We supply control parts to a large maker of ready-built model aircraft and cars, and we meet its buyers for price talks every year. For its mid-size models it needs a digital hobby servo: a small drive that turns a control horn to the angle a receiver commands and holds it there. The horn steers a wheel or moves a flap, often against a steady load. Now and then a linkage jams and the servo stalls.

The servo drops into frames that already exist, takes horns already on sale and plugs into ordinary receivers. It is used outdoors in dry, dusty places. Nobody asks for protection against water.

We need 30,000 a year. The works price should be 9.50 euros, and the customer will expect it to fall a little each year. Our trade is small geared drives. Our finest gear hob is module 0.3, and assembly is by hand, with bench presses.

| Need | Target or limit |
|---|---|
| Supply | 4.8 to 6 V |
| Stall torque at 6 V | 0.49 N m (5 kg on a 10 mm horn) |
| Torque for long periods | 0.16 N m |
| Speed at 6 V, no load | 60 degrees in 0.15 s |
| Steady current in a stall | 1.5 A at most |
| Travel | 180 degrees between stops; receivers command 60 each way |
| Play at the horn when new | 1.2 degrees at most |
| Frame opening | 33 x 17.5 mm; the lead and anything soft on it may bend as it passes |
| Frame holes | on 38.6 x 8 mm, with standard rubbers for 4.2 mm holes |
| Height, underside to shaft end | 42 mm at most |
| Mass without lead | 38 g at most |
| Horn | 25-tooth spline, 5.9 mm, M2.5 screw |
| Lead | 250 mm or more; three-way plug at 2.54 mm for 0.64 mm pins |

## Design

**What the horn asks of the motor**

Five kilograms on a 10 mm horn is 49 N, so the shaft must give 0.49 N m and also bear 49 N sideways. Sixty degrees in 0.15 s is 400 degrees a second, or 67 rpm.

A brushless motor would last longer, but it needs a third half bridge and a way to sense its rotor. The price aim rules that out. I take a brushed can motor, 12 mm across and 15 mm long, with a 4.8 ohm winding: 6 / 4.8 = 1.25 A at stall, inside the 1.5 A limit. It gives 4.2 mN m at stall, or 4.1 after the drop in the lead and bridge, and about 14,000 rpm against the friction of a gear train.

These figures bracket the ratio. With 65% efficiency assumed, torque needs at least 0.49 / (0.0041 x 0.65) = 184. Speed allows at most 14,000 / 67 = 209, less something for starting from rest. I aim for 195.

**195 to 1 between walls 14.9 mm apart**

The frame opening limits the case to 32.5 x 17 mm, which leaves about 14.9 mm inside for gears. Three equal stages would each need 5.8 to 1. On a 9-tooth pinion that is a 52-tooth wheel, 15.6 mm across its pitch circle at our finest module, and it does not fit. Four stages do: 9:39, 9:39, 11:37 and 11:34, which multiply to 195. The first three are module 0.3 and the last is 0.4.

Set out in a line, the four centre distances add up to 30.6 mm. With the outer gears' radii the train would be 39.5 mm long, too long for the opening. So I fold it. The first and third compound gears share a centre pin, 9.0 mm from the output shaft. The second runs on an end pin 7.2 mm further on, directly above the motor. The folded train is still about 29 mm long, so a 12 mm motor cannot stand beside it. It stands underneath, pinion up.

The end pin and the motor shaft now want the same axis. A moulded hood over the motor pinion settles this: it is open toward the first wheel and carries the end pin on its roof. The second wheel is hat-shaped and sits over the hood. Gears that pass over each other have a nominal gap of at least 0.5 mm.

**Teeth that must live through a stall**

The last mesh carries 0.49 / 0.0068 = 72 N. Moulded acetal wheels would be cheapest, but I estimate 150 MPa at the tooth roots, more than twice what acetal bears. Brass takes it, yielding at about 310, and it cuts faster than steel, which suits the price aim. The last two stages have 25 degree teeth for stout roots, and the output wheel is 3.7 mm wide.

The three compound pinions are 42CrMo4, from bar already hardened and tempered. The first has only 0.35 mm of metal between its bore and its tooth roots. They are made apart from their wheels because a hob could not run out past a larger wheel. The end of each pinion is turned down to stubs, which bite into the brass when it is pressed in. Three hobs cut all eight gears.

The compound gears run on 1.49 mm pins of ground bearing steel. Each pin is pressed in at its foot and steadied by a brass bush in the top cover.

**Holding the shaft and reading its angle**

The output gear is one piece of brass: wheel, journal, spline and stop lug. Its bearings are 8.85 mm apart. A pull at the middle of the spline, 4.75 mm above the upper one, loads that bearing with 49 x 13.6 / 8.85 = 75 N. Plain bushes would cost less, but their wear would become play at the horn, so both bearings are ball bearings: 6 x 10 x 2.5 above and 4 x 8 x 2 below.

A potentiometer reads the shaft. A magnet and sensor chip would not wear, but would need a second board under the shaft, and the price aim speaks against it. The potentiometer clips under the deck of the middle case, and its own shaft rises through a hollow spigot. The lower bearing sits on that spigot, inside the output gear. A nylon key joins the two shafts, and a peg in an off-centre hole fixes the key's angle to the stop lug.

**Ends of travel**

A 40 degree lug under the output gear meets two ribs on the deck, 90 degrees either side of neutral. At stall the force is 0.49 / 0.0051 = 96 N over about 1.85 x 1.4 mm, or 37 MPa. The ribs run from the deck's rim into a collar round the spigot, so that they brace it.

**Three mouldings on four screws**

A milled aluminium case would hold the bearings more stiffly, but at 30,000 a year three moulds in glass-filled nylon (PA6-GF30) are the way to the price. Walls are 1.2 mm in the two lower parts and 1.0 mm in the top cover. No case part needs a sliding core. The lead leaves at a seam, and the barbs that hold the potentiometer are formed through windows in the deck. The top cover's mould parts under the mounting ears, where the cover is widest.

Four 1.6 x 25 mm screws pass through the lower parts and cut their own thread in the top cover, with 6.5 mm of screw inside it.

**Board and lead**

An FR4 board, 29.4 x 14 x 0.8 mm, lies below the motor, whose two tags are soldered straight into it. It is to carry the microcontroller, the regulator and a bridge rated at 5 A. These are not in the model yet; their fit must be worked out. Three thin wires in a loop join the potentiometer, so the board can be soldered outside the case and, once the motor's tags are unsoldered, folded aside for service. A rubber grommet, trapped in the lower seam, grips the 300 mm lead and presses the board's end down.

**Building it by hand**

The order follows from the folded train. The centre pin's lower bush and the potentiometer go in first. Gear 1 comes down 0.55 mm to one side, slides under the hood, and the centre pin is pressed through it. The motor is pushed up from below. An index peg lets it seat one way round only, so its plus tag cannot be swapped. Its two screws go in before gear 2, which covers them. Then come the lower bearing, the output gear, gear 3 and the top cover with its bearing and bushes. Last are the board with its lead, the bottom cover, the four case screws and the label. The case screws also open the servo again.

**Check against the brief**

*Supply, torque and speed.* The supply is met at 4.8 to 6 V: the motor takes 6, and 4.8 leaves the 3.3 V regulator 1.5 V. At 4.8 V torque and speed fall to about four fifths. Stall torque works out at 0.0041 x 195 x 0.65 = 0.52 N m against 0.49. Speed works out at 14,000 / 195 = 72 rpm, or 430 degrees a second, which leaves a little time for starting. Both rest on the assumed friction and are to be tested. So is 0.16 N m for long periods: a third of the stall current heats the winding with 0.42² x 4.8 = 0.8 W. Stall current is met at 1.25 A plus about 0.02 A for the electronics, or 1.41 with a winding 10% low, against 1.5. A reversal at full speed draws more for a moment.

*Travel and play.* Travel is met at 180 degrees, and commanded travel ends 30 short of each stop. Play is estimated at 0.9 degrees when new, to be tested.

*Size and mass.* Height is met at 38 mm against 42. Mass is estimated at 32 g against 38, to be weighed. The body clears the opening by 0.25 mm a side. The grommet's nose stands out 3 mm and must bend as the servo is tilted in, which is to be tested.

*Interfaces.* Frame holes (4.2 mm on 38.6 x 8), horn spline and screw (25 teeth, 5.9 mm, M2.5), plug (three ways at 2.54 mm for 0.64 mm pins) and lead length (300 mm against 250) are met.

*Works and price.* The 0.3 hob and bench assembly are respected. The price is not costed: 9.50 euros, its yearly fall and the assembly hours for 30,000 must be worked out before release. The brushed motor, potentiometer and moulded case serve it; the harder wheels called for below will add to it.

*Weak spots still open.*
- Brass flanks see an estimated 820 to 860 MPa in a stall and yield at about 550, so stalls will add play in time. The second and third wheels and the output gear must change to a harder metal.
- The lower bearing takes an estimated 137 N in a stall on the stop at 0.49 N m, and 145 N at the 0.52 worked out above, against a static rating of 140. A run into the stop at full speed goes further beyond that and may mark it; the nylon then sees an estimated 110 MPa for a moment. The spigot and output gear must take a stronger bearing, and the firmware must slow the shaft past 60 degrees.
- There is no clutch, so a hard knock on the horn can bend teeth. The buyer must be asked whether its horns have a spring saver; if not, the shaft needs a clutch.
- The shaft has no seal, only a gap of about 0.15 mm over an open bearing. Life in dust is to be tested; if it falls short, the seat must take a shielded bearing, 3 mm wide.

*One that can start a fire.* The winding bears a stall for an estimated 20 s, so the firmware must cut the power first. With that alone, a firmware that hangs while a linkage is jammed could burn the winding and set the model alight. Nothing in the design prevents that yet. The microcontroller's hardware watchdog, which has its own clock, must be set to run from power-up, so that the firmware cannot switch it off. The firmware must reset it only after each check for a stall. If that fails to come for 0.1 s, the watchdog restarts the chip: its pins let go, and a resistor on each gate, to be added to the board, turns the bridge off. From then until the supply is switched off, the drive must stay at a third. That is the 0.8 W above, so repeated hangs do not bring back the full 7.5 W, and at 6 V the horn keeps its 0.16 N m. At 4.8 V it has 0.14, which is too little, so the drive there must stay at 0.4 instead. At a third it turns at less than a third of its speed. Nothing is added in series with the motor, so the stall torque stays at 0.52 N m. The cut-off is to be tested on a jammed horn with the firmware halted.

design.py (build123d, millimetres) builds the pieces and their assembly, and ends with product, the parts list, where each made piece names the folder of its shop programs. Its other words: bodies: what moves as one, the first standing still; joins: how the copies of a body hold; joints: a tree, each at 0 in the pose drawn; stops: copies that meet at the end of a range; couples: gears, screws, belts and cables; cables: drawn only; order: each copy with the way it comes from, and how far; show: about six seconds of the product at work; yearly: how many are made in a year; spec: the ratings, loads, sizes and flows of such a product; drives: what moves each axis; tools: tool points with their payload. Part 1 of 2:

FILE: design.py
"""Mid-size digital metal-gear servo: 4.8 to 6 V, 0.49 N m, 0.15 s for 60 degrees, 180 degrees between stops."""

import math
from collections import namedtuple

from build123d import *


# ---------------------------------------------------------------- gear train
# Four involute spur stages, 195 : 1. A pinion's profile shift is taken off its wheel; shift and trim (of the tips) are in modules
# The last two stages have 25 degree teeth, for stout roots in the brass: 150 MPa at stall, 50 at the rated torque. As fitted, each mesh has 0.02 or 0.03 of backlash.
Teeth = namedtuple("Teeth", "module count angle shift trim backlash", defaults=(0, 0))
MOTOR_TEETH, WHEEL_1_TEETH = Teeth(0.3, 9, 20, 0.45, trim=0.05), Teeth(0.3, 39, 20, -0.45, backlash=0.03)
PINION_1_TEETH, WHEEL_2_TEETH = MOTOR_TEETH, WHEEL_1_TEETH
PINION_2_TEETH, WHEEL_3_TEETH = Teeth(0.3, 11, 25, 0.4, trim=0.1, backlash=0.02), Teeth(0.3, 37, 25, -0.4, trim=0.1, backlash=0.02)  # wheel 3 is hobbed thin: it swells on its pinion
PINION_3_TEETH, OUTPUT_TEETH = Teeth(0.4, 11, 25, 0.1, backlash=0.02), Teeth(0.4, 34, 25, -0.1)


def tip_d(teeth):
    return teeth.module * (teeth.count + 2 + 2 * (teeth.shift - teeth.trim))


def centres(pinion, wheel):
    return pinion.module * (pinion.count + wheel.count) / 2


OUTPUT_X = -7.7
CENTRE_X = OUTPUT_X + centres(PINION_3_TEETH, OUTPUT_TEETH)
MOTOR_X = CENTRE_X + centres(MOTOR_TEETH, WHEEL_1_TEETH)  # the end pin stands over the motor
TRAVEL, COMMANDED = 90, 60  # each way from neutral: to the stops, and as a receiver commands it

# ---------------------------------------------------------------- case; heights are from its underside
CASE_L, CASE_W, CORNER_R = 32.5, 17, 1.3
DRAFT, COVER_DRAFT = 0.5, 1
LOW_SEAM, HIGH_SEAM, SEAM_BREAK = 6.5, 20, 0.15
WALL, COVER_WALL, INSIDE_R = 1.2, 1, 0.25
FIT = 0.05  # a side, between case parts
SCREW_X, SCREW_Y, POST_R, POST_BLEND = 14.4, 6.65, 1.75, 0.4
SCREW_D, SCREW_L, SCREW_HEAD_D, SCREW_HEAD_H = 1.6, 25, 3, 1.3
SCREW_CLEAR_D, SCREW_PILOT_D, SCREW_PILOT_DEPTH = 1.8, 1.35, 9
LEAD_IN = 0.3

# top cover
EAR_Z, EAR_T, EAR_L, EAR_W, EAR_R, EAR_BLEND = 25.2, 2, 44.6, 16.1, 0.3, 0.5
MOUNT_X, MOUNT_Y, MOUNT_D, MOUNT_SLOT = 38.6, 8, 4.2, 2.5
SHOULDER_Z, SHOULDER_R = 31, 0.7
PAD_Z, PAD_W, PAD_END_X, PAD_CORNER_R, PAD_EDGE_R, LOBE_R = 32.2, 14.2, 10.2, 0.9, 0.25, 3.9
BEVEL_X, BEVEL_ANGLE, BEVEL_BLEND = -13.1, 37, 1.5  # where the bevel of the lead end leaves the pad
BOSS_D, BOSS_Z, CROWN_D, CROWN_Z, BOSS_EDGE_R, SHAFT_HOLE_D = 12.6, 33.9, 10.3, 34.5, 0.15, 6.3
LABEL_X, LABEL_L, LABEL_W, LABEL_R, LABEL_T = 5.2, 7.8, 11.8, 0.4, 0.1
LABEL_MARGIN, LABEL_RECESS = 0.2, 0.15
CEILING_Z = SHOULDER_Z - COVER_WALL
VAULT_Z, VAULT_W = PAD_Z - COVER_WALL, PAD_W - 2 * COVER_WALL  # the pad is cored out from below

# middle case
DECK_Z, DECK_T, RIM_T, RIM_H = HIGH_SEAM, 1.2, 0.8, 0.6
UNDER_DECK = DECK_Z - DECK_T
TONGUE_T, TONGUE_H = 0.55, 0.8
SPIGOT_FOOT_D, SPIGOT_BORE = 4.7, 2.3
HOOD_D, HOOD_NOSE_D, HOOD_BORE, HOOD_BACK, HOOD_ROOF_Z, HOOD_Z = 5.6, 3.3, 4, 0.9, 21.7, 24.7
STOP_T, STOP_H, STOP_COLLAR_D, STOP_BLEND = 1.8, 1.7, 5.6, 1.5
POCKET_PLAY, POCKET_T, POCKET_H, POCKET_Y = 0.15, 0.9, 9, 5
MOTOR_PAD_D, SCREW_PAD_D, BUSH_BOSS_D, BUSH_FLOOR_T, POT_BOSS_D = 6, 3.4, 4.8, 0.9, 6
MOTOR_PEG_D, MOTOR_PEG_L = 1.1, 1
HOOK_X, HOOK_W, HOOK_T, HOOK_TIP_T, HOOK_BARB, HOOK_NOSE, HOOK_PLAY, WINDOW_W = OUTPUT_X - 0.5, 2, 0.8, 0.6, 0.35, 1.2, 0.1, 1.2
FENCE_T, FENCE_W, FENCE_H, FENCE_GAP = 0.9, 8.4, 3.5, 0.25
FENCE_RIB_D, FENCE_RIB_Y, FENCE_RIB_TAPER = 0.9, 3.3, 4

# bottom cover
BOTTOM_R, NOTCH_R, NOTCH_H = 0.7, 1.6, 1.5
FLOOR_T, LEDGE_R, LEDGE_PLAY = 1, 2.6, 0.3

# ---------------------------------------------------------------- bought units
Bearing = namedtuple("Bearing", "bore outside width inner_d outer_d")
UPPER_BEARING = Bearing(6, 10, 2.5, 7, 9)  # MR106
LOWER_BEARING = Bearing(4, 8, 2, 5, 6.8)  # MR84: it bears 140 N at rest, and takes 137 in a stall on the stop
UPPER_PRESS, LOWER_PRESS, BEARING_SLIP, BEARING_RELIEF = 0.06, 0.04, 0.01, 0.3  # the rings that stand are pressed to the nylon; those that turn slip on turned brass
VOLTS, MOTOR_OHMS = 6, 4.8
MOTOR_Z, MOTOR_D, MOTOR_L, MOTOR_CAP_L = 18.3, 12, 15, 1.5
MOTOR_BORE, ARMATURE_D, ARMATURE_L, WINDING_D, WINDING_END, COMMUTATOR_D = 8.4, 8, 6.5, 6.6, 1.5, 2.4
MOTOR_NOSE_D, MOTOR_NOSE_H, MOTOR_SHAFT_D, MOTOR_SHAFT_L, MOTOR_SHAFT_PLAY = 4, 0.7, 1, 3.1, 0.03
MOTOR_SCREW_Y, MOTOR_SCREW_L, MOTOR_THREAD_L, MOTOR_SCREW_HEAD_D = 4.5, 4, 2.8, 3.2
MOTOR_INDEX_X, MOTOR_INDEX_D, MOTOR_INDEX_DEPTH = 4.5, 1.4, 1.5  # a third hole in the face, on one side only, fixes which tag is plus
TAG_Y, TAG_W, TAG_T, TAG_L = 4.5, 1, 0.3, 1.5
POT_Z, POT_W, POT_H, POT_BUSH_D, POT_BUSH_H = 17.5, 9.5, 4.4, 4, 1.4
POT_SHAFT_D, POT_SHAFT_L, POT_FLAT, POT_FLAT_L, POT_PITCH, POT_TAG_OUT, POT_TAG_DROP = 2, 9.5, 0.5, 3.5, 2.5, 0.7, 1.4
BARB_Z = POT_Z - POT_H - HOOK_PLAY
PLUG_L, PLUG_W, PLUG_H, PLUG_PITCH, PLUG_KEY = 14, 7.9, 2.6, 2.54, 0.6  # JR servo plug
CONTACT_L, CONTACT_W, HEADER_PIN = 11.5, 1.6, 0.64

# ---------------------------------------------------------------- pins, bushes and gears
PIN_BORE, PIN_PLAY, PIN_CHAMFER, END_PLAY = 1.5, 0.01, 0.15, 0.05  # pins, bores and teeth leave the output 0.9 degrees of play
PIN_D = PIN_BORE - PIN_PLAY  # the gears and the cover's bushes slip on
PINION_BORE, PINION_1_BORE = 1.51, 1.52  # reamed wide: a pinion closes in when it is pressed into its wheel, the thin-walled first one most
PINION_1_NOSE = 0.3  # this chamfer keeps its tips clear of the output wheel's when it floats up
DECK_BUSH_BORE, HOOD_PIN_BORE = PIN_D - 0.01, PIN_D - 0.015  # both pins are pressed in at the foot
END_FLOAT, END_PIN_L = 0.2, 8.5  # the cover stays this far off the pins and gear stacks
GEAR_GAP = 0.5  # between gears that pass over each other; 0.25 of it is left when they float toward each other
BUSH_D, BUSH_L, BUSH_PROUD, BUSH_PRESS, BUSH_CHAMFER = 3, 1.4, 0.2, 0.1, 0.15  # drawn plain, over the crests of a knurl whose roots lie clear of the seat
DECK_BUSH_Z = DECK_Z + BUSH_PROUD - BUSH_L
COVER_BUSH_Z = CEILING_Z - BUSH_PROUD
PIN_TOP = COVER_BUSH_Z + BUSH_L - END_FLOAT
CENTRE_PIN_L = PIN_TOP - DECK_BUSH_Z
EDGE = 0.1  # chamfer on gear blanks
SEAT_PRESS = 0.05  # a pinion's teeth are turned down to stubs, which bite into the wheel like a knurl

Pinion = namedtuple("Pinion", "teeth length seat_d seat_l bore nose", defaults=(PINION_BORE, EDGE))
Wheel = namedtuple("Wheel", "teeth width bore")
WHEEL_1, WHEEL_2, WHEEL_3 = Wheel(WHEEL_1_TEETH, 0.8, 2.8), Wheel(WHEEL_2_TEETH, 1.2, 3.5), Wheel(WHEEL_3_TEETH, 2.3, 4.5)
GEAR_1_Z = DECK_Z + BUSH_PROUD + END_PLAY
GEAR_2_Z = HOOD_Z + END_PLAY
GEAR_3_TOP = COVER_BUSH_Z - END_FLOAT + 2 * END_PLAY
WHEEL_1_Z = GEAR_1_Z + END_PLAY
WHEEL_2_Z = WHEEL_1_Z + WHEEL_1.width + GEAR_GAP
GEAR_3_Z = WHEEL_2_Z + WHEEL_2.width + GEAR_GAP
WHEEL_3_Z = GEAR_3_TOP - END_PLAY - WHEEL_3.width
UNDER_WHEEL_3 = WHEEL_3_Z - GEAR_GAP  # the hat and the output wheel end here
PINION_1 = Pinion(PINION_1_TEETH, GEAR_3_Z - END_PLAY - GEAR_1_Z, WHEEL_1.bore, WHEEL_1.width + END_PLAY, PINION_1_BORE, PINION_1_NOSE)
PINION_2 = Pinion(PINION_2_TEETH, COVER_BUSH_Z - HOOD_Z - END_FLOAT, WHEEL_2.bore, UNDER_WHEEL_3 - GEAR_2_Z)
PINION_3 = Pinion(PINION_3_TEETH, GEAR_3_TOP - GEAR_3_Z, WHEEL_3.bore, WHEEL_3.width + END_PLAY)
HAT_D, HAT_H, HAT_BORE, HAT_DEPTH = 7.8, UNDER_WHEEL_3 - WHEEL_2_Z, 6, 3.35
MOTOR_PINION_L, MOTOR_PINION_BORE = 1.6, 0.985
GEAR_1_SHIFT = 0.55  # gear 1 comes down this far beside its place, and slides in under the hood

# output gear; heights are from the end of its stop lug
OUTPUT_Z, OUTPUT_L = 20.3, 17.7
SPLINE_TEETH, SPLINE_D, SPLINE_ROOT_D, SPLINE_LAND, SPLINE_L, SPLINE_CHAMFER = 25, 5.9, 5.25, 0.1, 3, 0.2  # 25T servo spline: V teeth, with a land at tip and root
HORN_THREAD, HORN_PITCH, HORN_THREAD_L, HORN_DRILL_DEPTH, HORN_SINK_D = 2.5, 0.45, 5, 6.5, 3
JOURNAL_TOP, NECK_D = CROWN_Z - OUTPUT_Z, 5.1  # the journal fills the cover's hole; the spline's flutes run out in the neck above it
LUG_H, LUG_ANGLE = 1.6, 40  # its flat flanks meet the deck's stop ribs, with 37 MPa at stall
HUB_D, OUTPUT_FACE, COLLAR_D, COLLAR_TOP, OUTPUT_FLOAT = 12, 3.7, 6.4, 10.05, 0.15
HUB_TOP = UNDER_WHEEL_3 - OUTPUT_FACE - OUTPUT_Z
KEY_BORE, KEY_DEPTH, KEY_PEG_BORE, KEY_PEG_DEPTH, KEY_PEG_POINT, KEY_PEG_X = 4, 3.4, 1, 1.3, 140, -1.25
KEY_L, KEY_PEG_L, KEY_FLAT, KEY_PRESS, KEY_PLAY = 3.3, 1, 1.85, 0.06, 0.02
CRUSH, CRUSH_RIB_D, CRUSH_RIB_Y = 0.1, 0.4, 0.5
KEY_FLOOR = LUG_H + LOWER_BEARING.width + BEARING_RELIEF
KEY_TOP = KEY_FLOOR + KEY_DEPTH
KEY_Z = OUTPUT_Z + KEY_TOP - KEY_L
LOWER_BEARING_Z = OUTPUT_Z + LUG_H
UPPER_BEARING_Z = OUTPUT_Z + COLLAR_TOP + OUTPUT_FLOAT

# ---------------------------------------------------------------- board, grommet and lead
BOARD_L, BOARD_W, BOARD_T, BOARD_NOTCH_R, BOARD_CORNER_R = 29.4, 14, 0.8, 2, 0.25
BOARD_Z = MOTOR_Z - MOTOR_L - BOARD_T
BOARD_NOSE_HOLE, TAG_HOLE, LEAD_HOLE, POT_HOLE = 4.3, 1.2, 0.8, 0.6
LEAD_PAD_X, POT_PAD_X, PAD_PITCH = -9.6, -6.8, 2
WIRE_D, POT_WIRE_D = 1.3, 0.7
POT_LOOP_X = -1.5  # where the potentiometer's wires, 26 long, fold back
GROMMET_NECK_W, GROMMET_NECK_H, GROMMET_R, GROMMET_FLANGE_T = 5.8, 3.2, 0.6, 1
GROMMET_FLANGE_W, GROMMET_FLANGE_H, GROMMET_NOSE_H, GROMMET_NOSE_L, GROMMET_TAPER = 7.4, 6.8, 4.8, 3, 12
GROMMET_SQUEEZE, GROMMET_GRIP = 0.15, 0.1  # a side: by the case's notch, and on the wires
LEAD_RUN = [(-20, 0, LOW_SEAM), (-31, 0.2, 6.1), (-41, 1, 4.5), (-50, 1.7, 2.4), (-66, 4.3, 0.8)]
LEAD_LOOP = [(-90, 13), (-118, 24), (-151, 19), (-167, -8), (-153, -34), (-124, -34), (-109, -16), (-98, -6)]  # the rest of its 300 mm
PLUG_X, PLUG_Y = -84, -4.5

BASE = (Align.CENTER, Align.CENTER, Align.MIN)
SCREW_SPOTS = [(i * SCREW_X, j * SCREW_Y) for i in (-1, 1) for j in (-1, 1)]
WAYS = (1, 0, -1)  # ground, supply, signal: their side of the centre line


def lean(height, draft=DRAFT):
    return height * math.tan(math.radians(draft))


def level(z):
    return Plane.XY.offset(z)


def drafted(sketch, height, angle=DRAFT):
    """An extrusion with draft: it narrows away from its sketch."""
    with BuildPart() as prisms:
        for face in sketch.faces():
            with BuildPart() as prism:
                extrude(face, height)
                walls = [f for f in prism.faces() if abs(f.normal_at().dot(face.normal_at())) < 0.5]
                draft(walls, Plane(face), math.copysign(angle, height))
    return prisms.part


# ================================================================ sketches that several pieces share
def outline(z, inset=0):
    """The case in plan."""
    with BuildSketch(level(z)) as plan:
        RectangleRounded(CASE_L - 2 * inset, CASE_W - 2 * inset, max(CORNER_R - inset, POST_BLEND))
    return plan.sketch


def corners(z, radius):
    """The four corners, each bounded by an arc about its screw."""
    side = 4 * CORNER_R + 2 * radius
    with BuildSketch(level(z)) as plan:
        with GridLocations(2 * (SCREW_X - radius) + side, 2 * (SCREW_Y - radius) + side, 2, 2):
            RectangleRounded(side, side, radius)
    return plan.sketch


def room(z, length, width, post_r, blend=POST_BLEND):
    """A rectangle that goes round the four corner posts."""
    with BuildSketch(level(z)) as plan:
        Rectangle(length, width)
        add(corners(0, post_r), mode=Mode.SUBTRACT)
        fillet([v for v in plan.vertices() if abs(v.X) > length / 2 - 0.01 or abs(v.Y) > width / 2 - 0.01], blend)
    return plan.sketch


def disc(z, x, d, y=0):
    with BuildSketch(level(z)) as plan:
        with Locations((x, y)):
            Circle(d / 2)
    return plan.sketch


def half_section(points, x=0, y=0):
    """(radius, z) points about an upright axis."""
    with BuildSketch(Plane(origin=(x, y, 0), x_dir=(1, 0, 0), z_dir=(0, -1, 0))) as section:
        with BuildLine():
            Polyline(*points, close=True)
        make_face()
    return section.sketch


def upright(x, y=0):
    return Axis((x, y, 0), (0, 0, 1))


def seat(x, mouth_z, depth, d, y=0, lead=LEAD_IN):
    """A moulded bore with a lead-in; a positive depth runs upward from the mouth."""
    way = math.copysign(1, depth)
    with BuildPart() as bore:
        revolve(half_section([(0, mouth_z), (d / 2 + lead / 2, mouth_z), (d / 2, mouth_z + way * lead), (d / 2, mouth_z + depth), (0, mouth_z + depth)], x, y), upright(x, y))
    return bore.part


def bevel(drop=0):
    """What the bevel takes off the lead end of the top cover, in elevation."""
    run = CASE_W / 2
    top, slope = PAD_Z - drop / math.cos(math.radians(BEVEL_ANGLE)), math.tan(math.radians(BEVEL_ANGLE))
    with BuildSketch(Plane.XZ) as wedge:
        with BuildLine():
            Polyline((BEVEL_X - run / 2, top - slope * run / 2), (BEVEL_X + run, top + slope * run), (BEVEL_X - run / 2, top + slope * run), close=True)
        make_face()
    return wedge.sketch


def lip(z, thickness, shorter=0):
    """The stepped lip of the lower seam, on the inner half of the four walls."""
    with BuildSketch(level(z)) as plan:
        add(outline(0, WALL - thickness))
        Rectangle(CASE_L - 2 * WALL, CASE_W - 2 * WALL, mode=Mode.SUBTRACT)
        add(corners(0, POST_R + POST_BLEND + LEAD_IN + shorter), mode=Mode.SUBTRACT)
    return plan.sketch


def grommet_notch():
    with BuildSketch(Plane.YZ.offset(-CASE_L / 2)) as notch:
        with Locations((0, LOW_SEAM)):
            RectangleRounded(GROMMET_NECK_W, GROMMET_NECK_H, GROMMET_R)
    return notch.sketch


def tooth_gaps(z, teeth):
    """What the hob takes from the blank of an involute gear with a tooth on +x."""
    m, n, pressure = teeth.module, teeth.count, math.radians(teeth.angle)
    pitch_r = m * n / 2
    base_r, root_r, out_r = pitch_r * math.cos(pressure), pitch_r + m * (teeth.shift - 1.25), tip_d(teeth) / 2 + m / 40
    thickness = m * (math.pi / 2 + 2 * teeth.shift * math.tan(pressure)) - teeth.backlash

    def flank(r, side):
        roll = math.acos(min(base_r / r, 1))
        half_tooth = thickness / (2 * pitch_r) + (math.tan(pressure) - pressure) - (math.tan(roll) - roll)
        return r * math.cos(math.pi / n - half_tooth), side * r * math.sin(math.pi / n - half_tooth)

    radii = [max(base_r, root_r) + (out_r - max(base_r, root_r)) * (k / 5) ** 1.5 for k in range(6)]
    with BuildLine() as one_pitch:
        for side in (1, -1):
            Spline(*[flank(r, side) for r in radii])
            if root_r < base_r:
                Line(flank(root_r, side), flank(base_r, side))
        ThreePointArc(flank(root_r, 1), (root_r, 0), flank(root_r, -1))
        Line(flank(out_r, 1), Vector(flank(out_r, -1)).rotate(Axis.Z, 360 / n))
    toothed = Wire([edge.rotate(Axis.Z, (k + 0.5) * 360 / n) for k in range(n) for edge in one_pitch.edges()])
    with BuildSketch(level(z)) as gaps:
        add(Face(Wire.make_circle(out_r + m), [toothed]))
    return gaps.sketch


# ================================================================ the three case parts, drawn in the case's frame
def make_top_cover():
    with BuildPart() as pad:
        with BuildSketch(level(CEILING_Z), mode=Mode.PRIVATE) as plan:
            with Locations((PAD_END_X, 0)):
                RectangleRounded(PAD_END_X + CASE_L / 2, PAD_W, PAD_CORNER_R, align=(Align.MAX, Align.CENTER))
            with Locations((MOTOR_X, 0)):
                Circle(LOBE_R)
        add(drafted(plan.sketch, PAD_Z - CEILING_Z, COVER_DRAFT))
        extrude(bevel(), CASE_W, both=True, mode=Mode.SUBTRACT)
        fillet(pad.edges().group_by(Axis.Z)[-1].sort_by(Axis.X)[0], BEVEL_BLEND)
        fillet(pad.edges().group_by(Axis.Z)[-1].filter_by(lambda e: e.center().X > OUTPUT_X), PAD_EDGE_R)  # runs on down the bevel
        split(bisect_by=level(SHOULDER_Z - SHOULDER_R / 2))

    with BuildPart() as hollow:
        inset = lean(EAR_Z - HIGH_SEAM) + COVER_WALL
        add(drafted(room(HIGH_SEAM, CASE_L - 2 * inset, CASE_W - 2 * inset, POST_R), CEILING_Z - HIGH_SEAM))
        fillet(hollow.edges().group_by(Axis.Z)[-1], INSIDE_R)
        extrude(bevel(COVER_WALL), CASE_W, both=True, mode=Mode.SUBTRACT)
        with BuildSketch(level(CEILING_Z), mode=Mode.PRIVATE) as vault:
            with Locations(((OUTPUT_X + PAD_END_X - COVER_WALL) / 2, 0)):
                Rectangle(PAD_END_X - COVER_WALL - OUTPUT_X, VAULT_W)
            add(disc(0, OUTPUT_X, BOSS_D), mode=Mode.SUBTRACT)
            with Locations(((CENTRE_X + MOTOR_X) / 2, 0)):
                SlotCenterToCenter(MOTOR_X - CENTRE_X, BUSH_BOSS_D, mode=Mode.SUBTRACT)
            with Locations(((OUTPUT_X + CENTRE_X) / 2, 0)):
                Rectangle(CENTRE_X - OUTPUT_X, BUSH_BOSS_D / 2, mode=Mode.SUBTRACT)
            fillet(vault.vertices(), POST_BLEND)
        add(drafted(vault.sketch, VAULT_Z - CEILING_Z, COVER_DRAFT))
        fillet(hollow.edges().group_by(Axis.Z)[-1], INSIDE_R)

    with BuildPart() as ear_blend:  # where each ear leaves the end wall, and on round the corners
        add(drafted(outline(EAR_Z), EAR_T + 2 * EAR_BLEND, COVER_DRAFT))
        with Locations((0, 0, EAR_Z)):
            Box(EAR_L, 2 * CASE_W, EAR_T, align=BASE)
        fillet(ear_blend.faces().filter_by(Plane.XY).sort_by(Axis.Z)[1].inner_wires()[0].edges(), EAR_BLEND)
        with Locations((0, 0, EAR_Z + EAR_T)):
            Box(EAR_L, EAR_W - 2 * lean(EAR_T), EAR_T, align=BASE, mode=Mode.INTERSECT)

    with BuildPart() as cover:
        # the skin is widest at the underside of the ears, where the mould parts
        add(drafted(outline(EAR_Z), SHOULDER_Z - EAR_Z, COVER_DRAFT))
        extrude(bevel(), CASE_W, both=True, mode=Mode.SUBTRACT)
        fillet(cover.edges().group_by(Axis.Z)[-1].sort_by(Axis.X)[0], 2 * SHOULDER_R)
        fillet(cover.edges().group_by(Axis.Z)[-1].sort_by(Axis.X)[-1], SHOULDER_R)  # runs on all round
        add(drafted(outline(EAR_Z), HIGH_SEAM - EAR_Z))
        chamfer(cover.edges().group_by(Axis.Z)[0], SEAM_BREAK)
        add(pad.part)
        # two-step boss round the shaft
        with BuildPart() as boss:
            add(drafted(disc(CEILING_Z, OUTPUT_X, BOSS_D + 2 * lean(BOSS_Z - CEILING_Z, COVER_DRAFT)), BOSS_Z - CEILING_Z, COVER_DRAFT))
            fillet(boss.edges().group_by(Axis.Z)[-1], BOSS_EDGE_R)
            add(drafted(disc(BOSS_Z, OUTPUT_X, CROWN_D), CROWN_Z - BOSS_Z, COVER_DRAFT))
            fillet(boss.edges().group_by(Axis.Z)[-1], BOSS_EDGE_R)
        # ears with four slotted holes for servo mounting rubbers
        with BuildSketch(level(EAR_Z), mode=Mode.PRIVATE) as plan:
            RectangleRounded(EAR_L, EAR_W, EAR_R)
            with GridLocations(MOUNT_X, MOUNT_Y, 2, 2):
                Circle(MOUNT_D / 2, mode=Mode.SUBTRACT)
            with GridLocations(EAR_L, MOUNT_Y, 2, 2):
                Rectangle(EAR_L - MOUNT_X, MOUNT_SLOT, mode=Mode.SUBTRACT)
        add(drafted(plan.sketch, EAR_T))
        add(ear_blend.part)
        with BuildSketch(level(PAD_Z)):
            with Locations((LABEL_X, 0)):
                RectangleRounded(LABEL_L + 2 * LABEL_MARGIN, LABEL_W + 2 * LABEL_MARGIN, LABEL_R + LABEL_MARGIN)
        extrude(amount=-LABEL_RECESS, mode=Mode.SUBTRACT)
        # gear chamber, bearing seat, bush seats and screw pilots
        add(hollow.part, mode=Mode.SUBTRACT)
        seat_top = UPPER_BEARING_Z + UPPER_BEARING.width
        add(seat(OUTPUT_X, CEILING_Z, seat_top - CEILING_Z, UPPER_BEARING.outside - UPPER_PRESS), mode=Mode.SUBTRACT)
        extrude(disc(seat_top, OUTPUT_X, UPPER_BEARING.outer_d), BEARING_RELIEF, mode=Mode.SUBTRACT)
        extrude(disc(seat_top, OUTPUT_X, SHAFT_HOLE_D), CROWN_Z - seat_top, mode=Mode.SUBTRACT)
        for x in (CENTRE_X, MOTOR_X):
            add(seat(x, CEILING_Z, BUSH_L - BUSH_PROUD, BUSH_D), mode=Mode.SUBTRACT)
        for x, y in SCREW_SPOTS:
            add(seat(x, HIGH_SEAM, SCREW_PILOT_DEPTH, SCREW_PILOT_D, y, 2 * LEAD_IN), mode=Mode.SUBTRACT)
    return cover.part


def hook_windows():
    """The mould forms each barb of the potentiometer's hooks through a window in the deck."""
    inner = POT_W / 2 + FIT
    with BuildPart() as windows:
        with BuildSketch(Plane.YZ.offset(HOOK_X)):
            with BuildLine():
                Polyline((inner, BARB_Z), (inner + lean(DECK_Z - BARB_Z), DECK_Z), (inner - WINDOW_W, DECK_Z), (inner - WINDOW_W + lean(DECK_Z - BARB_Z), BARB_Z), close=True)
            make_face()
        extrude(amount=HOOK_W / 2, both=True)
        mirror(about=Plane.XZ)
    return windows.part


def make_middle_case():
    with BuildPart() as hood:  # over the motor pinion, open toward gear 1; it carries the end pin
        with BuildSketch(level(DECK_Z), mode=Mode.PRIVATE) as plan:
            add(disc(0, MOTOR_X, HOOD_D))
            with Locations((MOTOR_X - HOOD_BACK, 0)):
                Rectangle(HOOD_D, HOOD_D, align=(Align.MAX, Align.CENTER), mode=Mode.SUBTRACT)
        add(drafted(plan.sketch, HOOD_Z - DECK_Z, COVER_DRAFT))
        add(drafted(disc(HOOD_ROOF_Z, MOTOR_X, HOOD_NOSE_D), HOOD_Z - HOOD_ROOF_Z, COVER_DRAFT))

    with BuildPart() as hooks:  # two snap arms under the deck hold the potentiometer
        inner, rise, tip_z = POT_W / 2 + FIT, lean(UNDER_DECK - BARB_Z), BARB_Z - HOOK_NOSE
        with BuildSketch(Plane.YZ.offset(HOOK_X)):
            with BuildLine():
                Polyline((inner + rise, UNDER_DECK), (inner, BARB_Z), (inner - HOOK_BARB, BARB_Z), (inner - HOOK_BARB, BARB_Z - HOOK_NOSE / 4), (inner + FIT, tip_z),
                         (inner + HOOK_TIP_T, tip_z), (inner + HOOK_T + rise, UNDER_DECK), close=True)
            make_face()
        extrude(amount=HOOK_W / 2, both=True)
        mirror(about=Plane.XZ)

    with BuildPart() as hollow:
        add(drafted(room(LOW_SEAM, CASE_L - 2 * WALL, CASE_W - 2 * WALL, POST_R), UNDER_DECK - LOW_SEAM))
        fillet(hollow.edges().group_by(Axis.Z)[-1], INSIDE_R)

    with BuildPart() as case:
        add(drafted(outline(LOW_SEAM), HIGH_SEAM - LOW_SEAM))
        chamfer(case.edges().group_by(Axis.Z)[-1] + case.edges().group_by(Axis.Z)[0], SEAM_BREAK)
        # a rim round the deck stands into the top cover as its register
        inset = lean(EAR_Z - HIGH_SEAM) + COVER_WALL + FIT
        extrude(room(DECK_Z, CASE_L - 2 * inset, CASE_W - 2 * inset, POST_R + FIT), RIM_H)
        chamfer(case.edges().group_by(Axis.Z)[-1], LEAD_IN, LEAD_IN / 2)
        extrude(room(DECK_Z, CASE_L - 2 * (inset + RIM_T), CASE_W - 2 * (inset + RIM_T), POST_R + FIT + RIM_T), RIM_H, mode=Mode.SUBTRACT)
        add(hollow.part, mode=Mode.SUBTRACT)
        extrude(lip(LOW_SEAM, TONGUE_T + FIT), TONGUE_H + 2 * FIT, mode=Mode.SUBTRACT)
        extrude(grommet_notch(), 2 * WALL, both=True, mode=Mode.SUBTRACT)
        # on the deck: the spigot of the lower bearing, two stop ribs and the hood
        spigot_r, spigot_top = (LOWER_BEARING.bore + LOWER_PRESS) / 2, LOWER_BEARING_Z + LOWER_BEARING.width
        revolve(half_section([(0, DECK_Z), (SPIGOT_FOOT_D / 2, DECK_Z), (SPIGOT_FOOT_D / 2 - FIT, LOWER_BEARING_Z), (spigot_r, LOWER_BEARING_Z), (spigot_r, spigot_top - LEAD_IN),
                              (spigot_r - LEAD_IN / 2, spigot_top), (0, spigot_top)], OUTPUT_X), upright(OUTPUT_X))
        with BuildSketch(level(DECK_Z), mode=Mode.PRIVATE) as plan:  # each rib's face is radial; it runs from the rim into a collar that braces the spigot
            add(disc(0, OUTPUT_X, STOP_COLLAR_D))
            with Locations((OUTPUT_X + STOP_T, 0)):  # the collar is open toward gear 1
                Rectangle(STOP_COLLAR_D, STOP_COLLAR_D, align=(Align.MIN, Align.CENTER), mode=Mode.SUBTRACT)
            with Locations(Location((OUTPUT_X, 0), 180 - TRAVEL - LUG_ANGLE / 2)):
                Rectangle(CASE_W / 2, STOP_T, align=(Align.MIN, Align.MAX))
            Rectangle(CASE_L, CASE_W - 2 * inset - RIM_T, mode=Mode.INTERSECT)
            fillet(plan.vertices().group_by(Axis.Y)[-1], LEAD_IN)
            mirror(about=Plane.XZ)
            fillet([v for v in plan.vertices() if STOP_T < abs(v.Y) < STOP_COLLAR_D / 2], STOP_BLEND)
        add(drafted(plan.sketch, STOP_H))
        add(hood.part)
        # under the deck: pads for the motor's face, the boss of the centre pin, the motor pocket and the potentiometer's seat
        with BuildSketch(level(UNDER_DECK)):
            add(disc(0, MOTOR_X, MOTOR_PAD_D))
            add(disc(0, CENTRE_X, BUSH_BOSS_D))
            with Locations((MOTOR_X, 0)):
                SlotCenterToCenter(2 * MOTOR_SCREW_Y, SCREW_PAD_D, rotation=90)
        extrude(amount=MOTOR_Z - UNDER_DECK)
        pocket_r = MOTOR_D / 2 + POCKET_PLAY
        pocket_x = MOTOR_X - math.sqrt(pocket_r**2 - POCKET_Y**2)
        with BuildSketch(level(MOTOR_Z)):
            add(disc(0, CENTRE_X, BUSH_BOSS_D))
            add(disc(0, MOTOR_X, 2 * pocket_r + POCKET_T), mode=Mode.SUBTRACT)
        extrude(amount=DECK_BUSH_Z - BUSH_FLOOR_T - MOTOR_Z)
        # a peg enters the motor's index hole, so that the motor seats one way round only
        peg_r, peg_tip, peg_x = MOTOR_PEG_D / 2, MOTOR_Z - MOTOR_PEG_L, MOTOR_X + MOTOR_INDEX_X
        revolve(half_section([(0, UNDER_DECK), (peg_r + FIT, UNDER_DECK), (peg_r, peg_tip + LEAD_IN), (peg_r - LEAD_IN / 2, peg_tip), (0, peg_tip)], peg_x), upright(peg_x))
        with BuildSketch(level(UNDER_DECK), mode=Mode.PRIVATE) as plan:
            add(disc(0, MOTOR_X, 2 * (pocket_r + POCKET_T + lean(POCKET_H))))
            with Locations((pocket_x, 0)):
                Rectangle(POCKET_T + lean(2 * POCKET_H), CASE_W - WALL, align=(Align.MAX, Align.CENTER))
                Rectangle(CASE_L, CASE_W, align=(Align.MIN, Align.CENTER), mode=Mode.SUBTRACT)
            add(disc(0, MOTOR_X, 2 * pocket_r), mode=Mode.SUBTRACT)
        add(drafted(plan.sketch, -POCKET_H))
        add(drafted(disc(UNDER_DECK, OUTPUT_X, POT_BOSS_D), POT_Z - UNDER_DECK, COVER_DRAFT))
        # a fence with two tapered crush ribs keeps the potentiometer's body from turning
        fence_x = OUTPUT_X + POT_W / 2 + FENCE_GAP
        with BuildSketch(level(UNDER_DECK), mode=Mode.PRIVATE) as plan:
            with Locations((fence_x, 0)):
                RectangleRounded(FENCE_T, FENCE_W, LEAD_IN, align=(Align.MIN, Align.CENTER))
        add(drafted(plan.sketch, -FENCE_H))
        for side in (1, -1):
            add(drafted(disc(UNDER_DECK, fence_x, FENCE_RIB_D, side * FENCE_RIB_Y), -FENCE_H, FENCE_RIB_TAPER))
        add(hooks.part)
        add(hook_windows(), mode=Mode.SUBTRACT)
        # bores
        add(seat(OUTPUT_X, POT_Z, POT_BUSH_H + 2 * FIT, POT_BUSH_D + FIT), mode=Mode.SUBTRACT)
        add(drafted(disc(POT_Z, OUTPUT_X, SPIGOT_BORE + 2 * lean(spigot_top - POT_Z)), spigot_top - POT_Z), mode=Mode.SUBTRACT)
        add(seat(CENTRE_X, DECK_Z, DECK_BUSH_Z - DECK_Z, BUSH_D), mode=Mode.SUBTRACT)
        add(seat(MOTOR_X, MOTOR_Z, MOTOR_NOSE_H + 2 * FIT, MOTOR_NOSE_D + FIT), mode=Mode.SUBTRACT)
        add(drafted(disc(MOTOR_Z, MOTOR_X, HOOD_BORE), HOOD_ROOF_Z - MOTOR_Z, COVER_DRAFT), mode=Mode.SUBTRACT)
        add(seat(MOTOR_X, HOOD_Z, PIN_TOP - END_PIN_L - HOOD_Z, HOOD_PIN_BORE), mode=Mode.SUBTRACT)
        for side in (1, -1):
            extrude(disc(MOTOR_Z, MOTOR_X, SCREW_CLEAR_D, side * MOTOR_SCREW_Y), DECK_Z - MOTOR_Z, mode=Mode.SUBTRACT)
        waist = (LOW_SEAM + HIGH_SEAM) / 2  # two core pins meet here in each screw hole
        mouth_r, waist_r = SCREW_CLEAR_D / 2 + lean(waist - LOW_SEAM) / 2, SCREW_CLEAR_D / 2 - lean(waist - LOW_SEAM) / 2
        for x, y in SCREW_SPOTS:
            revolve(half_section([(0, LOW_SEAM), (mouth_r, LOW_SEAM), (waist_r, waist), (mouth_r, HIGH_SEAM), (0, HIGH_SEAM)], x, y), upright(x, y), mode=Mode.SUBTRACT)
    return case.part


def make_bottom_cover():
    with BuildPart() as hollow:  # the board's lead end lies on two ledges; those at the motor end stand clear, as the motor carries it there
        add(drafted(room(LOW_SEAM, CASE_L - 2 * WALL, CASE_W - 2 * WALL, POST_R), FLOOR_T - LOW_SEAM, COVER_DRAFT))
        fillet(hollow.edges().group_by(Axis.Z)[0], INSIDE_R)
        for corner in corners(FLOOR_T, LEDGE_R).faces():
            top = BOARD_Z if corner.center().X < 0 else BOARD_Z - LEDGE_PLAY
            add(drafted(corner, top - FLOOR_T, COVER_DRAFT), mode=Mode.SUBTRACT)

    with BuildPart() as cover:
        add(drafted(outline(LOW_SEAM), -LOW_SEAM, COVER_DRAFT))
        fillet(cover.edges().group_by(Axis.Z)[0], BOTTOM_R)
        chamfer(cover.edges().group_by(Axis.Z)[-1], SEAM_BREAK)
        add(drafted(corners(0, NOTCH_R + lean(NOTCH_H, COVER_DRAFT)), NOTCH_H, COVER_DRAFT), mode=Mode.SUBTRACT)
        add(hollow.part, mode=Mode.SUBTRACT)
        extrude(lip(LOW_SEAM, TONGUE_T, 2 * FIT), TONGUE_H)
        chamfer(cover.edges().group_by(Axis.Z)[-1].filter_by(lambda e: e.length > 2 * WALL), SEAM_BREAK)
        extrude(grommet_notch(), 2 * WALL, both=True, mode=Mode.SUBTRACT)
        with Locations((-CASE_L / 2, 0, LOW_SEAM)):
            Box(4 * WALL, GROMMET_NECK_W, GROMMET_NECK_H, align=BASE, mode=Mode.SUBTRACT)
        for x, y in SCREW_SPOTS:
            add(drafted(disc(LOW_SEAM, x, SCREW_CLEAR_D + lean(LOW_SEAM - NOTCH_H), y), NOTCH_H - LOW_SEAM), mode=Mode.SUBTRACT)
    return cover.part


def make_label():
    with BuildPart() as label:
        with BuildSketch():
            RectangleRounded(LABEL_L, LABEL_W, LABEL_R)
        extrude(amount=LABEL_T)
    return label.part


# ================================================================ gears; each contour runs upward, as (radius, z)
def pinion_contour(pinion):
    seat_r, tip_r = (pinion.seat_d + SEAT_PRESS) / 2, tip_d(pinion.teeth) / 2
    return [(seat_r - EDGE, 0), (seat_r, 2 * EDGE), (seat_r, pinion.seat_l), (tip_r, pinion.seat_l), (tip_r, pinion.length - pinion.nose), (tip_r - pinion.nose, pinion.length)]


def rim_contour(teeth, width, z=0):
    tip_r = tip_d(teeth) / 2
    return [(tip_r - EDGE, z), (tip_r, z + EDGE), (tip_r, z + width - EDGE), (tip_r - EDGE, z + width)]


def bore_contour(d, z0, z1):
    """A bore from the top down, with a lead-in at the top."""
    return [(d / 2 + EDGE, z1), (d / 2, z1 - EDGE), (d / 2, z0)]


def hat_contour():
    return rim_contour(WHEEL_2.teeth, WHEEL_2.width) + [(HAT_D / 2, WHEEL_2.width), (HAT_D / 2, HAT_H - LEAD_IN), (HAT_D / 2 - LEAD_IN, HAT_H)]


def output_contour():
    journal_r, spline_r, spline_z = (UPPER_BEARING.bore - BEARING_SLIP) / 2, SPLINE_D / 2, OUTPUT_L - SPLINE_L
    return [(HUB_D / 2 - EDGE, 0), (HUB_D / 2, EDGE), (HUB_D / 2, HUB_TOP), *rim_contour(OUTPUT_TEETH, OUTPUT_FACE, HUB_TOP),
            (COLLAR_D / 2, HUB_TOP + OUTPUT_FACE), (COLLAR_D / 2, COLLAR_TOP), (journal_r, COLLAR_TOP), (journal_r, JOURNAL_TOP - LEAD_IN), (journal_r - LEAD_IN, JOURNAL_TOP),
            (NECK_D / 2, JOURNAL_TOP), (NECK_D / 2, spline_z), (spline_r, spline_z), (spline_r, OUTPUT_L - SPLINE_CHAMFER), (spline_r - SPLINE_CHAMFER, OUTPUT_L)]


def output_recess():
    """Inside of the lug, seat of the lower bearing, relief for its inner ring and pocket of the key, from the mouth upward."""
    seat_r, seat_top = (LOWER_BEARING.outside + BEARING_SLIP) / 2, LUG_H + LOWER_BEARING.width
    return [(seat_r + LEAD_IN / 2, 0), (seat_r + LEAD_IN / 2, LUG_H), (seat_r, LUG_H + LEAD_IN), (seat_r, seat_top), (LOWER_BEARING.outer_d / 2, seat_top),
            (LOWER_BEARING.outer_d / 2, KEY_FLOOR), (KEY_BORE / 2, KEY_FLOOR), (KEY_BORE / 2, KEY_TOP)]


def spline_flute():
    """The straight-flanked gap between two teeth of the spline, about +x; it runs on a little past their tips."""
    foot = Vector(SPLINE_ROOT_D / 2, SPLINE_LAND / 2)
    mouth = Vector(SPLINE_D / 2, 0).rotate(Axis.Z, 180 / SPLINE_TEETH - math.degrees(SPLINE_LAND / SPLINE_D))
    past = foot + (mouth - foot) * 1.1
    return [(past.X, -past.Y), (foot.X, -foot.Y), (foot.X, foot.Y), (past.X, past.Y)]


def pinion_piece(pinion):
    with BuildPart() as gear:
        revolve(half_section(pinion_contour(pinion) + bore_contour(pinion.bore, 0, pinion.length)), Axis.Z)
        extrude(tooth_gaps(0, pinion.teeth), pinion.length, clean=False, mode=Mode.SUBTRACT)
    return gear.part


def wheel_piece(wheel):
    with BuildPart() as gear:
        revolve(half_section(rim_contour(wheel.teeth, wheel.width) + bore_contour(wheel.bore, 0, wheel.width)), Axis.Z)
        extrude(tooth_gaps(0, wheel.teeth), wheel.width, clean=False, mode=Mode.SUBTRACT)
    return gear.part


def make_first_pinion():
    return pinion_piece(PINION_1)


def make_second_pinion():
    return pinion_piece(PINION_2)


def make_third_pinion():
    return pinion_piece(PINION_3)


def make_first_wheel():
    return wheel_piece(WHEEL_1)


def make_second_wheel():
    """Hat-shaped, to sit over the hood."""
    with BuildPart() as gear:
        inside = bore_contour(WHEEL_2.bore, HAT_DEPTH, HAT_H) + [(HAT_BORE / 2, HAT_DEPTH), (HAT_BORE / 2, 0)]
        revolve(half_section(hat_contour() + inside), Axis.Z)
        extrude(tooth_gaps(0, WHEEL_2.teeth), WHEEL_2.width, clean=False, mode=Mode.SUBTRACT)
    return gear.part


def make_third_wheel():
    return wheel_piece(WHEEL_3)


def make_motor_pinion():
    with BuildPart() as gear:
        revolve(half_section(rim_contour(MOTOR_TEETH, MOTOR_PINION_L) + bore_contour(MOTOR_PINION_BORE, 0, MOTOR_PINION_L)), Axis.Z)
        extrude(tooth_gaps(0, MOTOR_TEETH), MOTOR_PINION_L, clean=False, mode=Mode.SUBTRACT)
    return gear.part


def drill_point(d, angle=118):
    return d / 2 / math.tan(math.radians(angle / 2))


def make_output_gear():
    with BuildPart() as gear:
        revolve(half_section(output_contour() + [(0, OUTPUT_L), (0, KEY_TOP)] + output_recess()[::-1]), Axis.Z)
        # of the ring under the hub only the stop lug stays, on -x
        with BuildSketch():
            Circle(HUB_D / 2 + 1)
            spread = HUB_D * math.tan(math.radians(LUG_ANGLE / 2))
            Polygon((0, 0), (-HUB_D, spread), (-HUB_D, -spread), align=None, mode=Mode.SUBTRACT)
        extrude(amount=LUG_H, mode=Mode.SUBTRACT)
        extrude(tooth_gaps(HUB_TOP, OUTPUT_TEETH), OUTPUT_FACE, clean=False, mode=Mode.SUBTRACT)
        with BuildSketch(level(OUTPUT_L)):
            with PolarLocations(0, SPLINE_TEETH):
                Polygon(*spline_flute()[::-1], align=None)
        extrude(amount=-SPLINE_L, clean=False, mode=Mode.SUBTRACT)
        # M2.5 for the horn screw
        thread_r, core_r, floor = HORN_THREAD / 2, (HORN_THREAD - HORN_PITCH) / 2, OUTPUT_L - HORN_DRILL_DEPTH
        revolve(half_section([(0, OUTPUT_L), (HORN_SINK_D / 2, OUTPUT_L), (thread_r, OUTPUT_L + thread_r - HORN_SINK_D / 2), (thread_r, OUTPUT_L - HORN_THREAD_L),
                              (core_r, OUTPUT_L - HORN_THREAD_L), (core_r, floor), (0, floor - drill_point(2 * core_r))]), Axis.Z, mode=Mode.SUBTRACT)
        # a hole in the pocket's floor clocks the key to the lug
        peg_r, peg_floor = KEY_PEG_BORE / 2, KEY_TOP + KEY_PEG_DEPTH
        revolve(half_section([(0, KEY_TOP), (peg_r, KEY_TOP), (peg_r, peg_floor), (0, peg_floor + drill_point(KEY_PEG_BORE, KEY_PEG_POINT))], KEY_PEG_X), upright(KEY_PEG_X), mode=Mode.SUBTRACT)
    return gear.part


def d_hole(z, d, flat):
    """The potentiometer's shaft in section."""
    with BuildSketch(level(z)) as plan:
        Circle(d / 2)
        with Locations((-flat, 0)):
            Rectangle(d, d, align=(Align.MAX, Align.CENTER), mode=Mode.SUBTRACT)
    return plan.sketch


def make_potentiometer_key():
    """Couples the output gear to the potentiometer's flatted shaft. A peg clocks it in the gear, two crush ribs leave the shaft no play, and a flat takes the gate."""
    with BuildPart() as key:
        Cylinder((KEY_BORE + KEY_PRESS) / 2, KEY_L, align=BASE)
        chamfer(key.edges().group_by(Axis.Z)[-1], LEAD_IN / 2)
        split(bisect_by=Plane.YZ.offset(KEY_FLAT), keep=Keep.BOTTOM)
        extrude(disc(KEY_L, KEY_PEG_X, KEY_PEG_BORE + KEY_PRESS), KEY_PEG_L)
        chamfer(key.edges().group_by(Axis.Z)[-1], LEAD_IN / 2)
        extrude(d_hole(0, POT_SHAFT_D + KEY_PLAY, POT_FLAT + FIT), KEY_L, mode=Mode.SUBTRACT)
        with Locations(*[(CRUSH - POT_FLAT - CRUSH_RIB_D / 2, side * CRUSH_RIB_Y) for side in (1, -1)]):
            Cylinder(CRUSH_RIB_D / 2, KEY_L, align=BASE)
    return key.part


def pin_piece(d, length):
    with BuildPart() as pin:
        Cylinder(d / 2, length, align=BASE)
        chamfer(pin.edges().filter_by(GeomType.CIRCLE), PIN_CHAMFER)
    return pin.part


def make_centre_pin():
    return pin_piece(PIN_D, CENTRE_PIN_L)


def make_end_pin():
    return pin_piece(PIN_D, END_PIN_L)


def bush_contour():
    r = (BUSH_D + BUSH_PRESS) / 2
    return [(r - BUSH_CHAMFER, 0), (r, BUSH_CHAMFER), (r, BUSH_L - BUSH_CHAMFER), (r - BUSH_CHAMFER, BUSH_L)]


def bush_piece(bore):
    with BuildPart() as bush:
        revolve(half_section(bush_contour() + bore_contour(bore, 0, BUSH_L)), Axis.Z)
    return bush.part


def make_pin_bush():
    return bush_piece(PIN_BORE)

def make_deck_bush():
    return bush_piece(DECK_BUSH_BORE)


# ================================================================ electrics
def lead_slot():
    with BuildSketch(Plane.YZ) as slot:
        SlotOverall(len(WAYS) * WIRE_D, WIRE_D - 2 * GROMMET_GRIP)
    return slot.sketch


def make_grommet():
    """As moulded, along x from the outer face of the end wall. It grips the lead, and its inner flange presses the board's end down."""
    with BuildPart() as grommet:
        with BuildSketch(Plane.YZ, mode=Mode.PRIVATE) as plan:
            RectangleRounded(GROMMET_FLANGE_W, GROMMET_NOSE_H, 2 * GROMMET_R)
        add(drafted(plan.sketch, -GROMMET_NOSE_L, GROMMET_TAPER))
        with BuildSketch(Plane.YZ):
            RectangleRounded(GROMMET_NECK_W + 2 * GROMMET_SQUEEZE, GROMMET_NECK_H + 2 * GROMMET_SQUEEZE, GROMMET_R + GROMMET_SQUEEZE)
        extrude(amount=WALL + FIT)
        with BuildSketch(Plane.YZ.offset(WALL + FIT)):
            RectangleRounded(GROMMET_FLANGE_W, GROMMET_FLANGE_H, GROMMET_R)
        extrude(amount=GROMMET_FLANGE_T)
        extrude(lead_slot(), GROMMET_NOSE_L, both=True, mode=Mode.SUBTRACT)
    return grommet.part


def board_outline():
    return room(0, BOARD_L, BOARD_W, BOARD_NOTCH_R, BOARD_CORNER_R)


def make_control_board():
    with BuildPart() as board:
        with BuildSketch():
            add(board_outline())
            add(disc(0, MOTOR_X, BOARD_NOSE_HOLE), mode=Mode.SUBTRACT)
            with Locations((MOTOR_X, TAG_Y), (MOTOR_X, -TAG_Y)):
                Circle(TAG_HOLE / 2, mode=Mode.SUBTRACT)
            for x, d in ((LEAD_PAD_X, LEAD_HOLE), (POT_PAD_X, POT_HOLE)):
                with Locations(*[(x, way * PAD_PITCH) for way in WAYS]):
                    Circle(d / 2, mode=Mode.SUBTRACT)
        extrude(amount=BOARD_T)
    return board.part


# ================================================================ bought parts
def make_motor():
    """The face is at z = 0."""
    with BuildPart() as motor:
        extrude(disc(0, 0, MOTOR_D), MOTOR_CAP_L - MOTOR_L)
        fillet(motor.edges().group_by(Axis.Z)[-1], 0.5)
        extrude(disc(MOTOR_CAP_L - MOTOR_L, 0, MOTOR_D - 0.8), -MOTOR_CAP_L)
        extrude(disc(0, 0, MOTOR_NOSE_D), MOTOR_NOSE_H)
        extrude(disc(-MOTOR_L, 0, MOTOR_NOSE_D), -MOTOR_NOSE_H)
        with BuildSketch(level(-MOTOR_L)):
            with GridLocations(0, 2 * TAG_Y, 1, 2):
                Rectangle(TAG_W, TAG_T)
        extrude(amount=-TAG_L)
        extrude(disc(-MOTOR_NOSE_H, 0, MOTOR_SHAFT_D + MOTOR_SHAFT_PLAY), 2 * MOTOR_NOSE_H, mode=Mode.SUBTRACT)
        extrude(disc(-MOTOR_NOSE_H, 0, WINDING_D + 2 * LEAD_IN), -MOTOR_THREAD_L, mode=Mode.SUBTRACT)
        extrude(disc(-MOTOR_THREAD_L - LEAD_IN, 0, MOTOR_BORE), MOTOR_THREAD_L + LEAD_IN + MOTOR_NOSE_H - MOTOR_L, mode=Mode.SUBTRACT)
        extrude(disc(-MOTOR_L, 0, MOTOR_SHAFT_D + MOTOR_SHAFT_PLAY), MOTOR_NOSE_H, mode=Mode.SUBTRACT)
        for side in (1, -1):
            extrude(disc(0, 0, SCREW_D, side * MOTOR_SCREW_Y), -MOTOR_THREAD_L, mode=Mode.SUBTRACT)
        extrude(disc(0, MOTOR_INDEX_X, MOTOR_INDEX_D), -MOTOR_INDEX_DEPTH, mode=Mode.SUBTRACT)
    return motor.part


def make_motor_rotor():
    """Shaft, iron core, windings and commutator."""
    core_top = -MOTOR_THREAD_L - 2 * LEAD_IN
    with BuildPart() as rotor:
        extrude(disc(MOTOR_SHAFT_L, 0, MOTOR_SHAFT_D), END_PLAY - MOTOR_L - MOTOR_SHAFT_L)
        chamfer(rotor.edges().group_by(Axis.Z)[-1], EDGE)
        extrude(disc(core_top, 0, ARMATURE_D), -ARMATURE_L)
        extrude(disc(core_top + WINDING_END, 0, WINDING_D), -ARMATURE_L - 2 * WINDING_END)
        extrude(disc(-MOTOR_NOSE_H - END_PLAY, 0, COMMUTATOR_D), 2 * (MOTOR_NOSE_H + END_PLAY) - MOTOR_L)
    return rotor.part


def make_potentiometer():
    """The seating face is at z = 0; three solder tags hang at the lead end."""
    with BuildPart() as pot:
        with BuildSketch():
            RectangleRounded(POT_W, POT_W, 0.8)
        extrude(amount=-POT_H)
        extrude(disc(0, 0, POT_BUSH_D), POT_BUSH_H)
        with Locations(*[(-POT_W / 2, way * POT_PITCH, -POT_H / 2) for way in WAYS]):
            Box(POT_TAG_OUT, TAG_W, TAG_T, align=(Align.MAX, Align.CENTER, Align.MAX))
        with Locations(*[(-POT_W / 2 - POT_TAG_OUT, way * POT_PITCH, -POT_H / 2) for way in WAYS]):
            Box(TAG_T, TAG_W, POT_H / 2 + POT_TAG_DROP, align=(Align.CENTER, Align.CENTER, Align.MAX))
        extrude(disc(POT_BUSH_H, 0, POT_SHAFT_D + FIT), -POT_H, mode=Mode.SUBTRACT)
    return pot.part


def make_potentiometer_shaft():
    with BuildPart() as shaft:
        foot, flat_z = POT_BUSH_H + END_PLAY - POT_H, POT_SHAFT_L - POT_FLAT_L
        extrude(disc(foot, 0, POT_SHAFT_D), flat_z - foot)
        extrude(d_hole(flat_z, POT_SHAFT_D, POT_FLAT), POT_FLAT_L)
        chamfer(shaft.edges().group_by(Axis.Z)[-1], LEAD_IN)
    return shaft.part


def inner_ring(bearing):
    with BuildPart() as ring:
        revolve(half_section([(bearing.inner_d / 2, 0), (bearing.inner_d / 2, bearing.width)] + bore_contour(bearing.bore, EDGE, bearing.width) + [(bearing.bore / 2 + EDGE, 0)]), Axis.Z)
    return ring.part


def outer_ring(bearing):
    """With the room of balls and cage."""
    r, lip_r, cage_r, w = bearing.outside / 2, bearing.outer_d / 2, bearing.inner_d / 2 + 0.02, bearing.width
    with BuildPart() as ring:
        revolve(half_section([(lip_r, 0), (r - EDGE, 0), (r, EDGE), (r, w - EDGE), (r - EDGE, w), (lip_r, w), (lip_r, w - LEAD_IN), (cage_r, w - LEAD_IN), (cage_r, LEAD_IN), (lip_r, LEAD_IN)]), Axis.Z)
    return ring.part


def make_upper_bearing_inner_ring():
    return inner_ring(UPPER_BEARING)


def make_upper_bearing_outer_ring():
    return outer_ring(UPPER_BEARING)


def make_lower_bearing_inner_ring():
    return inner_ring(LOWER_BEARING)


def make_lower_bearing_outer_ring():
    return outer_ring(LOWER_BEARING)


def pan_screw(length, head_d, point):
    r, head_r = SCREW_D / 2, head_d / 2
    with BuildPart() as screw:
        revolve(half_section([(0, -length), (r - point / 2, -length), (r, point - length), (r, 0), (head_r, 0), (head_r, SCREW_HEAD_H), (0, SCREW_HEAD_H)]), Axis.Z)
        fillet(screw.edges().group_by(Axis.Z)[-1], 0.7)
        with BuildSketch(level(SCREW_HEAD_H), mode=Mode.PRIVATE) as plan:
            Rectangle(1.7, 0.45)
            Rectangle(0.45, 1.7)
        add(drafted(plan.sketch, -0.8, 10), mode=Mode.SUBTRACT)
    return screw.part


def make_case_screw():
    return pan_screw(SCREW_L, SCREW_HEAD_D, 1.3)


def make_motor_screw():
    return pan_screw(MOTOR_SCREW_L, MOTOR_SCREW_HEAD_D, 0.2)


def make_plug_housing():
    """Along +x from the end where the wires enter; two chamfers key it."""
    with BuildPart() as plug:
        Box(PLUG_L, PLUG_W, PLUG_H, align=(Align.MIN, Align.CENTER, Align.MIN))
        chamfer(plug.edges().filter_by(Axis.X).group_by(Axis.Z)[0], PLUG_KEY)
        with BuildSketch(Plane.YZ):
            with Locations(*[(way * PLUG_PITCH, PLUG_H / 2) for way in WAYS]):
                Rectangle(CONTACT_W, CONTACT_W)
        extrude(amount=PLUG_L - 1, mode=Mode.SUBTRACT)
        with BuildSketch(Plane.YZ):
            with Locations(*[(way * PLUG_PITCH, PLUG_H / 2) for way in WAYS]):
                Rectangle(1, 1)
        extrude(amount=PLUG_L, mode=Mode.SUBTRACT)
        with Locations(*[(PLUG_L / 2, way * PLUG_PITCH, PLUG_H / 2) for way in WAYS]):
            Box(3, CONTACT_W, PLUG_H, align=BASE, mode=Mode.SUBTRACT)
    return plug.part


def make_plug_contact():
    """A crimp socket for a 0.64 square pin."""
    with BuildPart() as contact:
        Box(CONTACT_L, CONTACT_W, CONTACT_W, align=(Align.MIN, Align.CENTER, Align.CENTER))
        with Locations((CONTACT_L, 0, 0)):
            Box(CONTACT_L, HEADER_PIN, HEADER_PIN, mode=Mode.SUBTRACT)
    return contact.part


# ================================================================ the lead
PLUG_AT = Vector(PLUG_X, PLUG_Y, 0)
CONTACT_X = PLUG_L - 1 - CONTACT_L
BOARD_TOP = BOARD_Z + BOARD_T


def lead_wire(way):
    stations = [((LEAD_PAD_X, way * PAD_PITCH, BOARD_TOP), (-1, 0, 2)), ((WALL + GROMMET_FLANGE_T - CASE_L / 2, way * WIRE_D, LOW_SEAM), (-1, 0, 0))]
    line = [Vector(p) for p in LEAD_RUN] + [Vector(x, y, LEAD_RUN[-1][2]) for x, y in LEAD_LOOP]
    for k, (point, after) in enumerate(zip(line, line[1:] + [PLUG_AT + Vector(0, 0, PLUG_H / 2)])):
        heading = ((after - point).normalized() + (point - line[k - 1]).normalized()).normalized() if k else Vector(-1, 0, 0)
        stations.append((point + heading.cross(Vector(0, 0, 1)).normalized() * way * WIRE_D, heading))
    stations += [(PLUG_AT + Vector(x, -way * PLUG_PITCH, PLUG_H / 2), (1, 0, 0)) for x in (-1, CONTACT_X)]
    return [["case", [round(v, 2) for v in point], [round(v, 3) for v in heading]] for point, heading in stations]


def pot_wire(way):
    """From its tag to its hole in the board, in a loop that lets the board be soldered outside the case and folded aside for service."""
    tag_x, tag_z = OUTPUT_X - POT_W / 2 - POT_TAG_OUT, POT_Z - POT_H - POT_TAG_DROP
    r, high_y, low_y = (tag_z - BOARD_TOP) / 4, way * POT_PITCH, way * PAD_PITCH
    stations = [((tag_x, high_y, tag_z), (0, 0, -1)), ((tag_x + r, high_y, tag_z - r), (1, 0, 0)), ((POT_LOOP_X, high_y, tag_z - r), (1, 0, 0)),
                ((POT_LOOP_X + r, (high_y + low_y) / 2, tag_z - 2 * r), (0, 0, -1)), ((POT_LOOP_X, low_y, BOARD_TOP + r), (-1, 0, 0)),
                ((POT_PAD_X + r, low_y, BOARD_TOP + r), (-1, 0, 0)), ((POT_PAD_X, low_y, BOARD_TOP), (0, 0, -1))]
    return [["case", [round(v, 2) for v in point], list(heading)] for point, heading in stations]
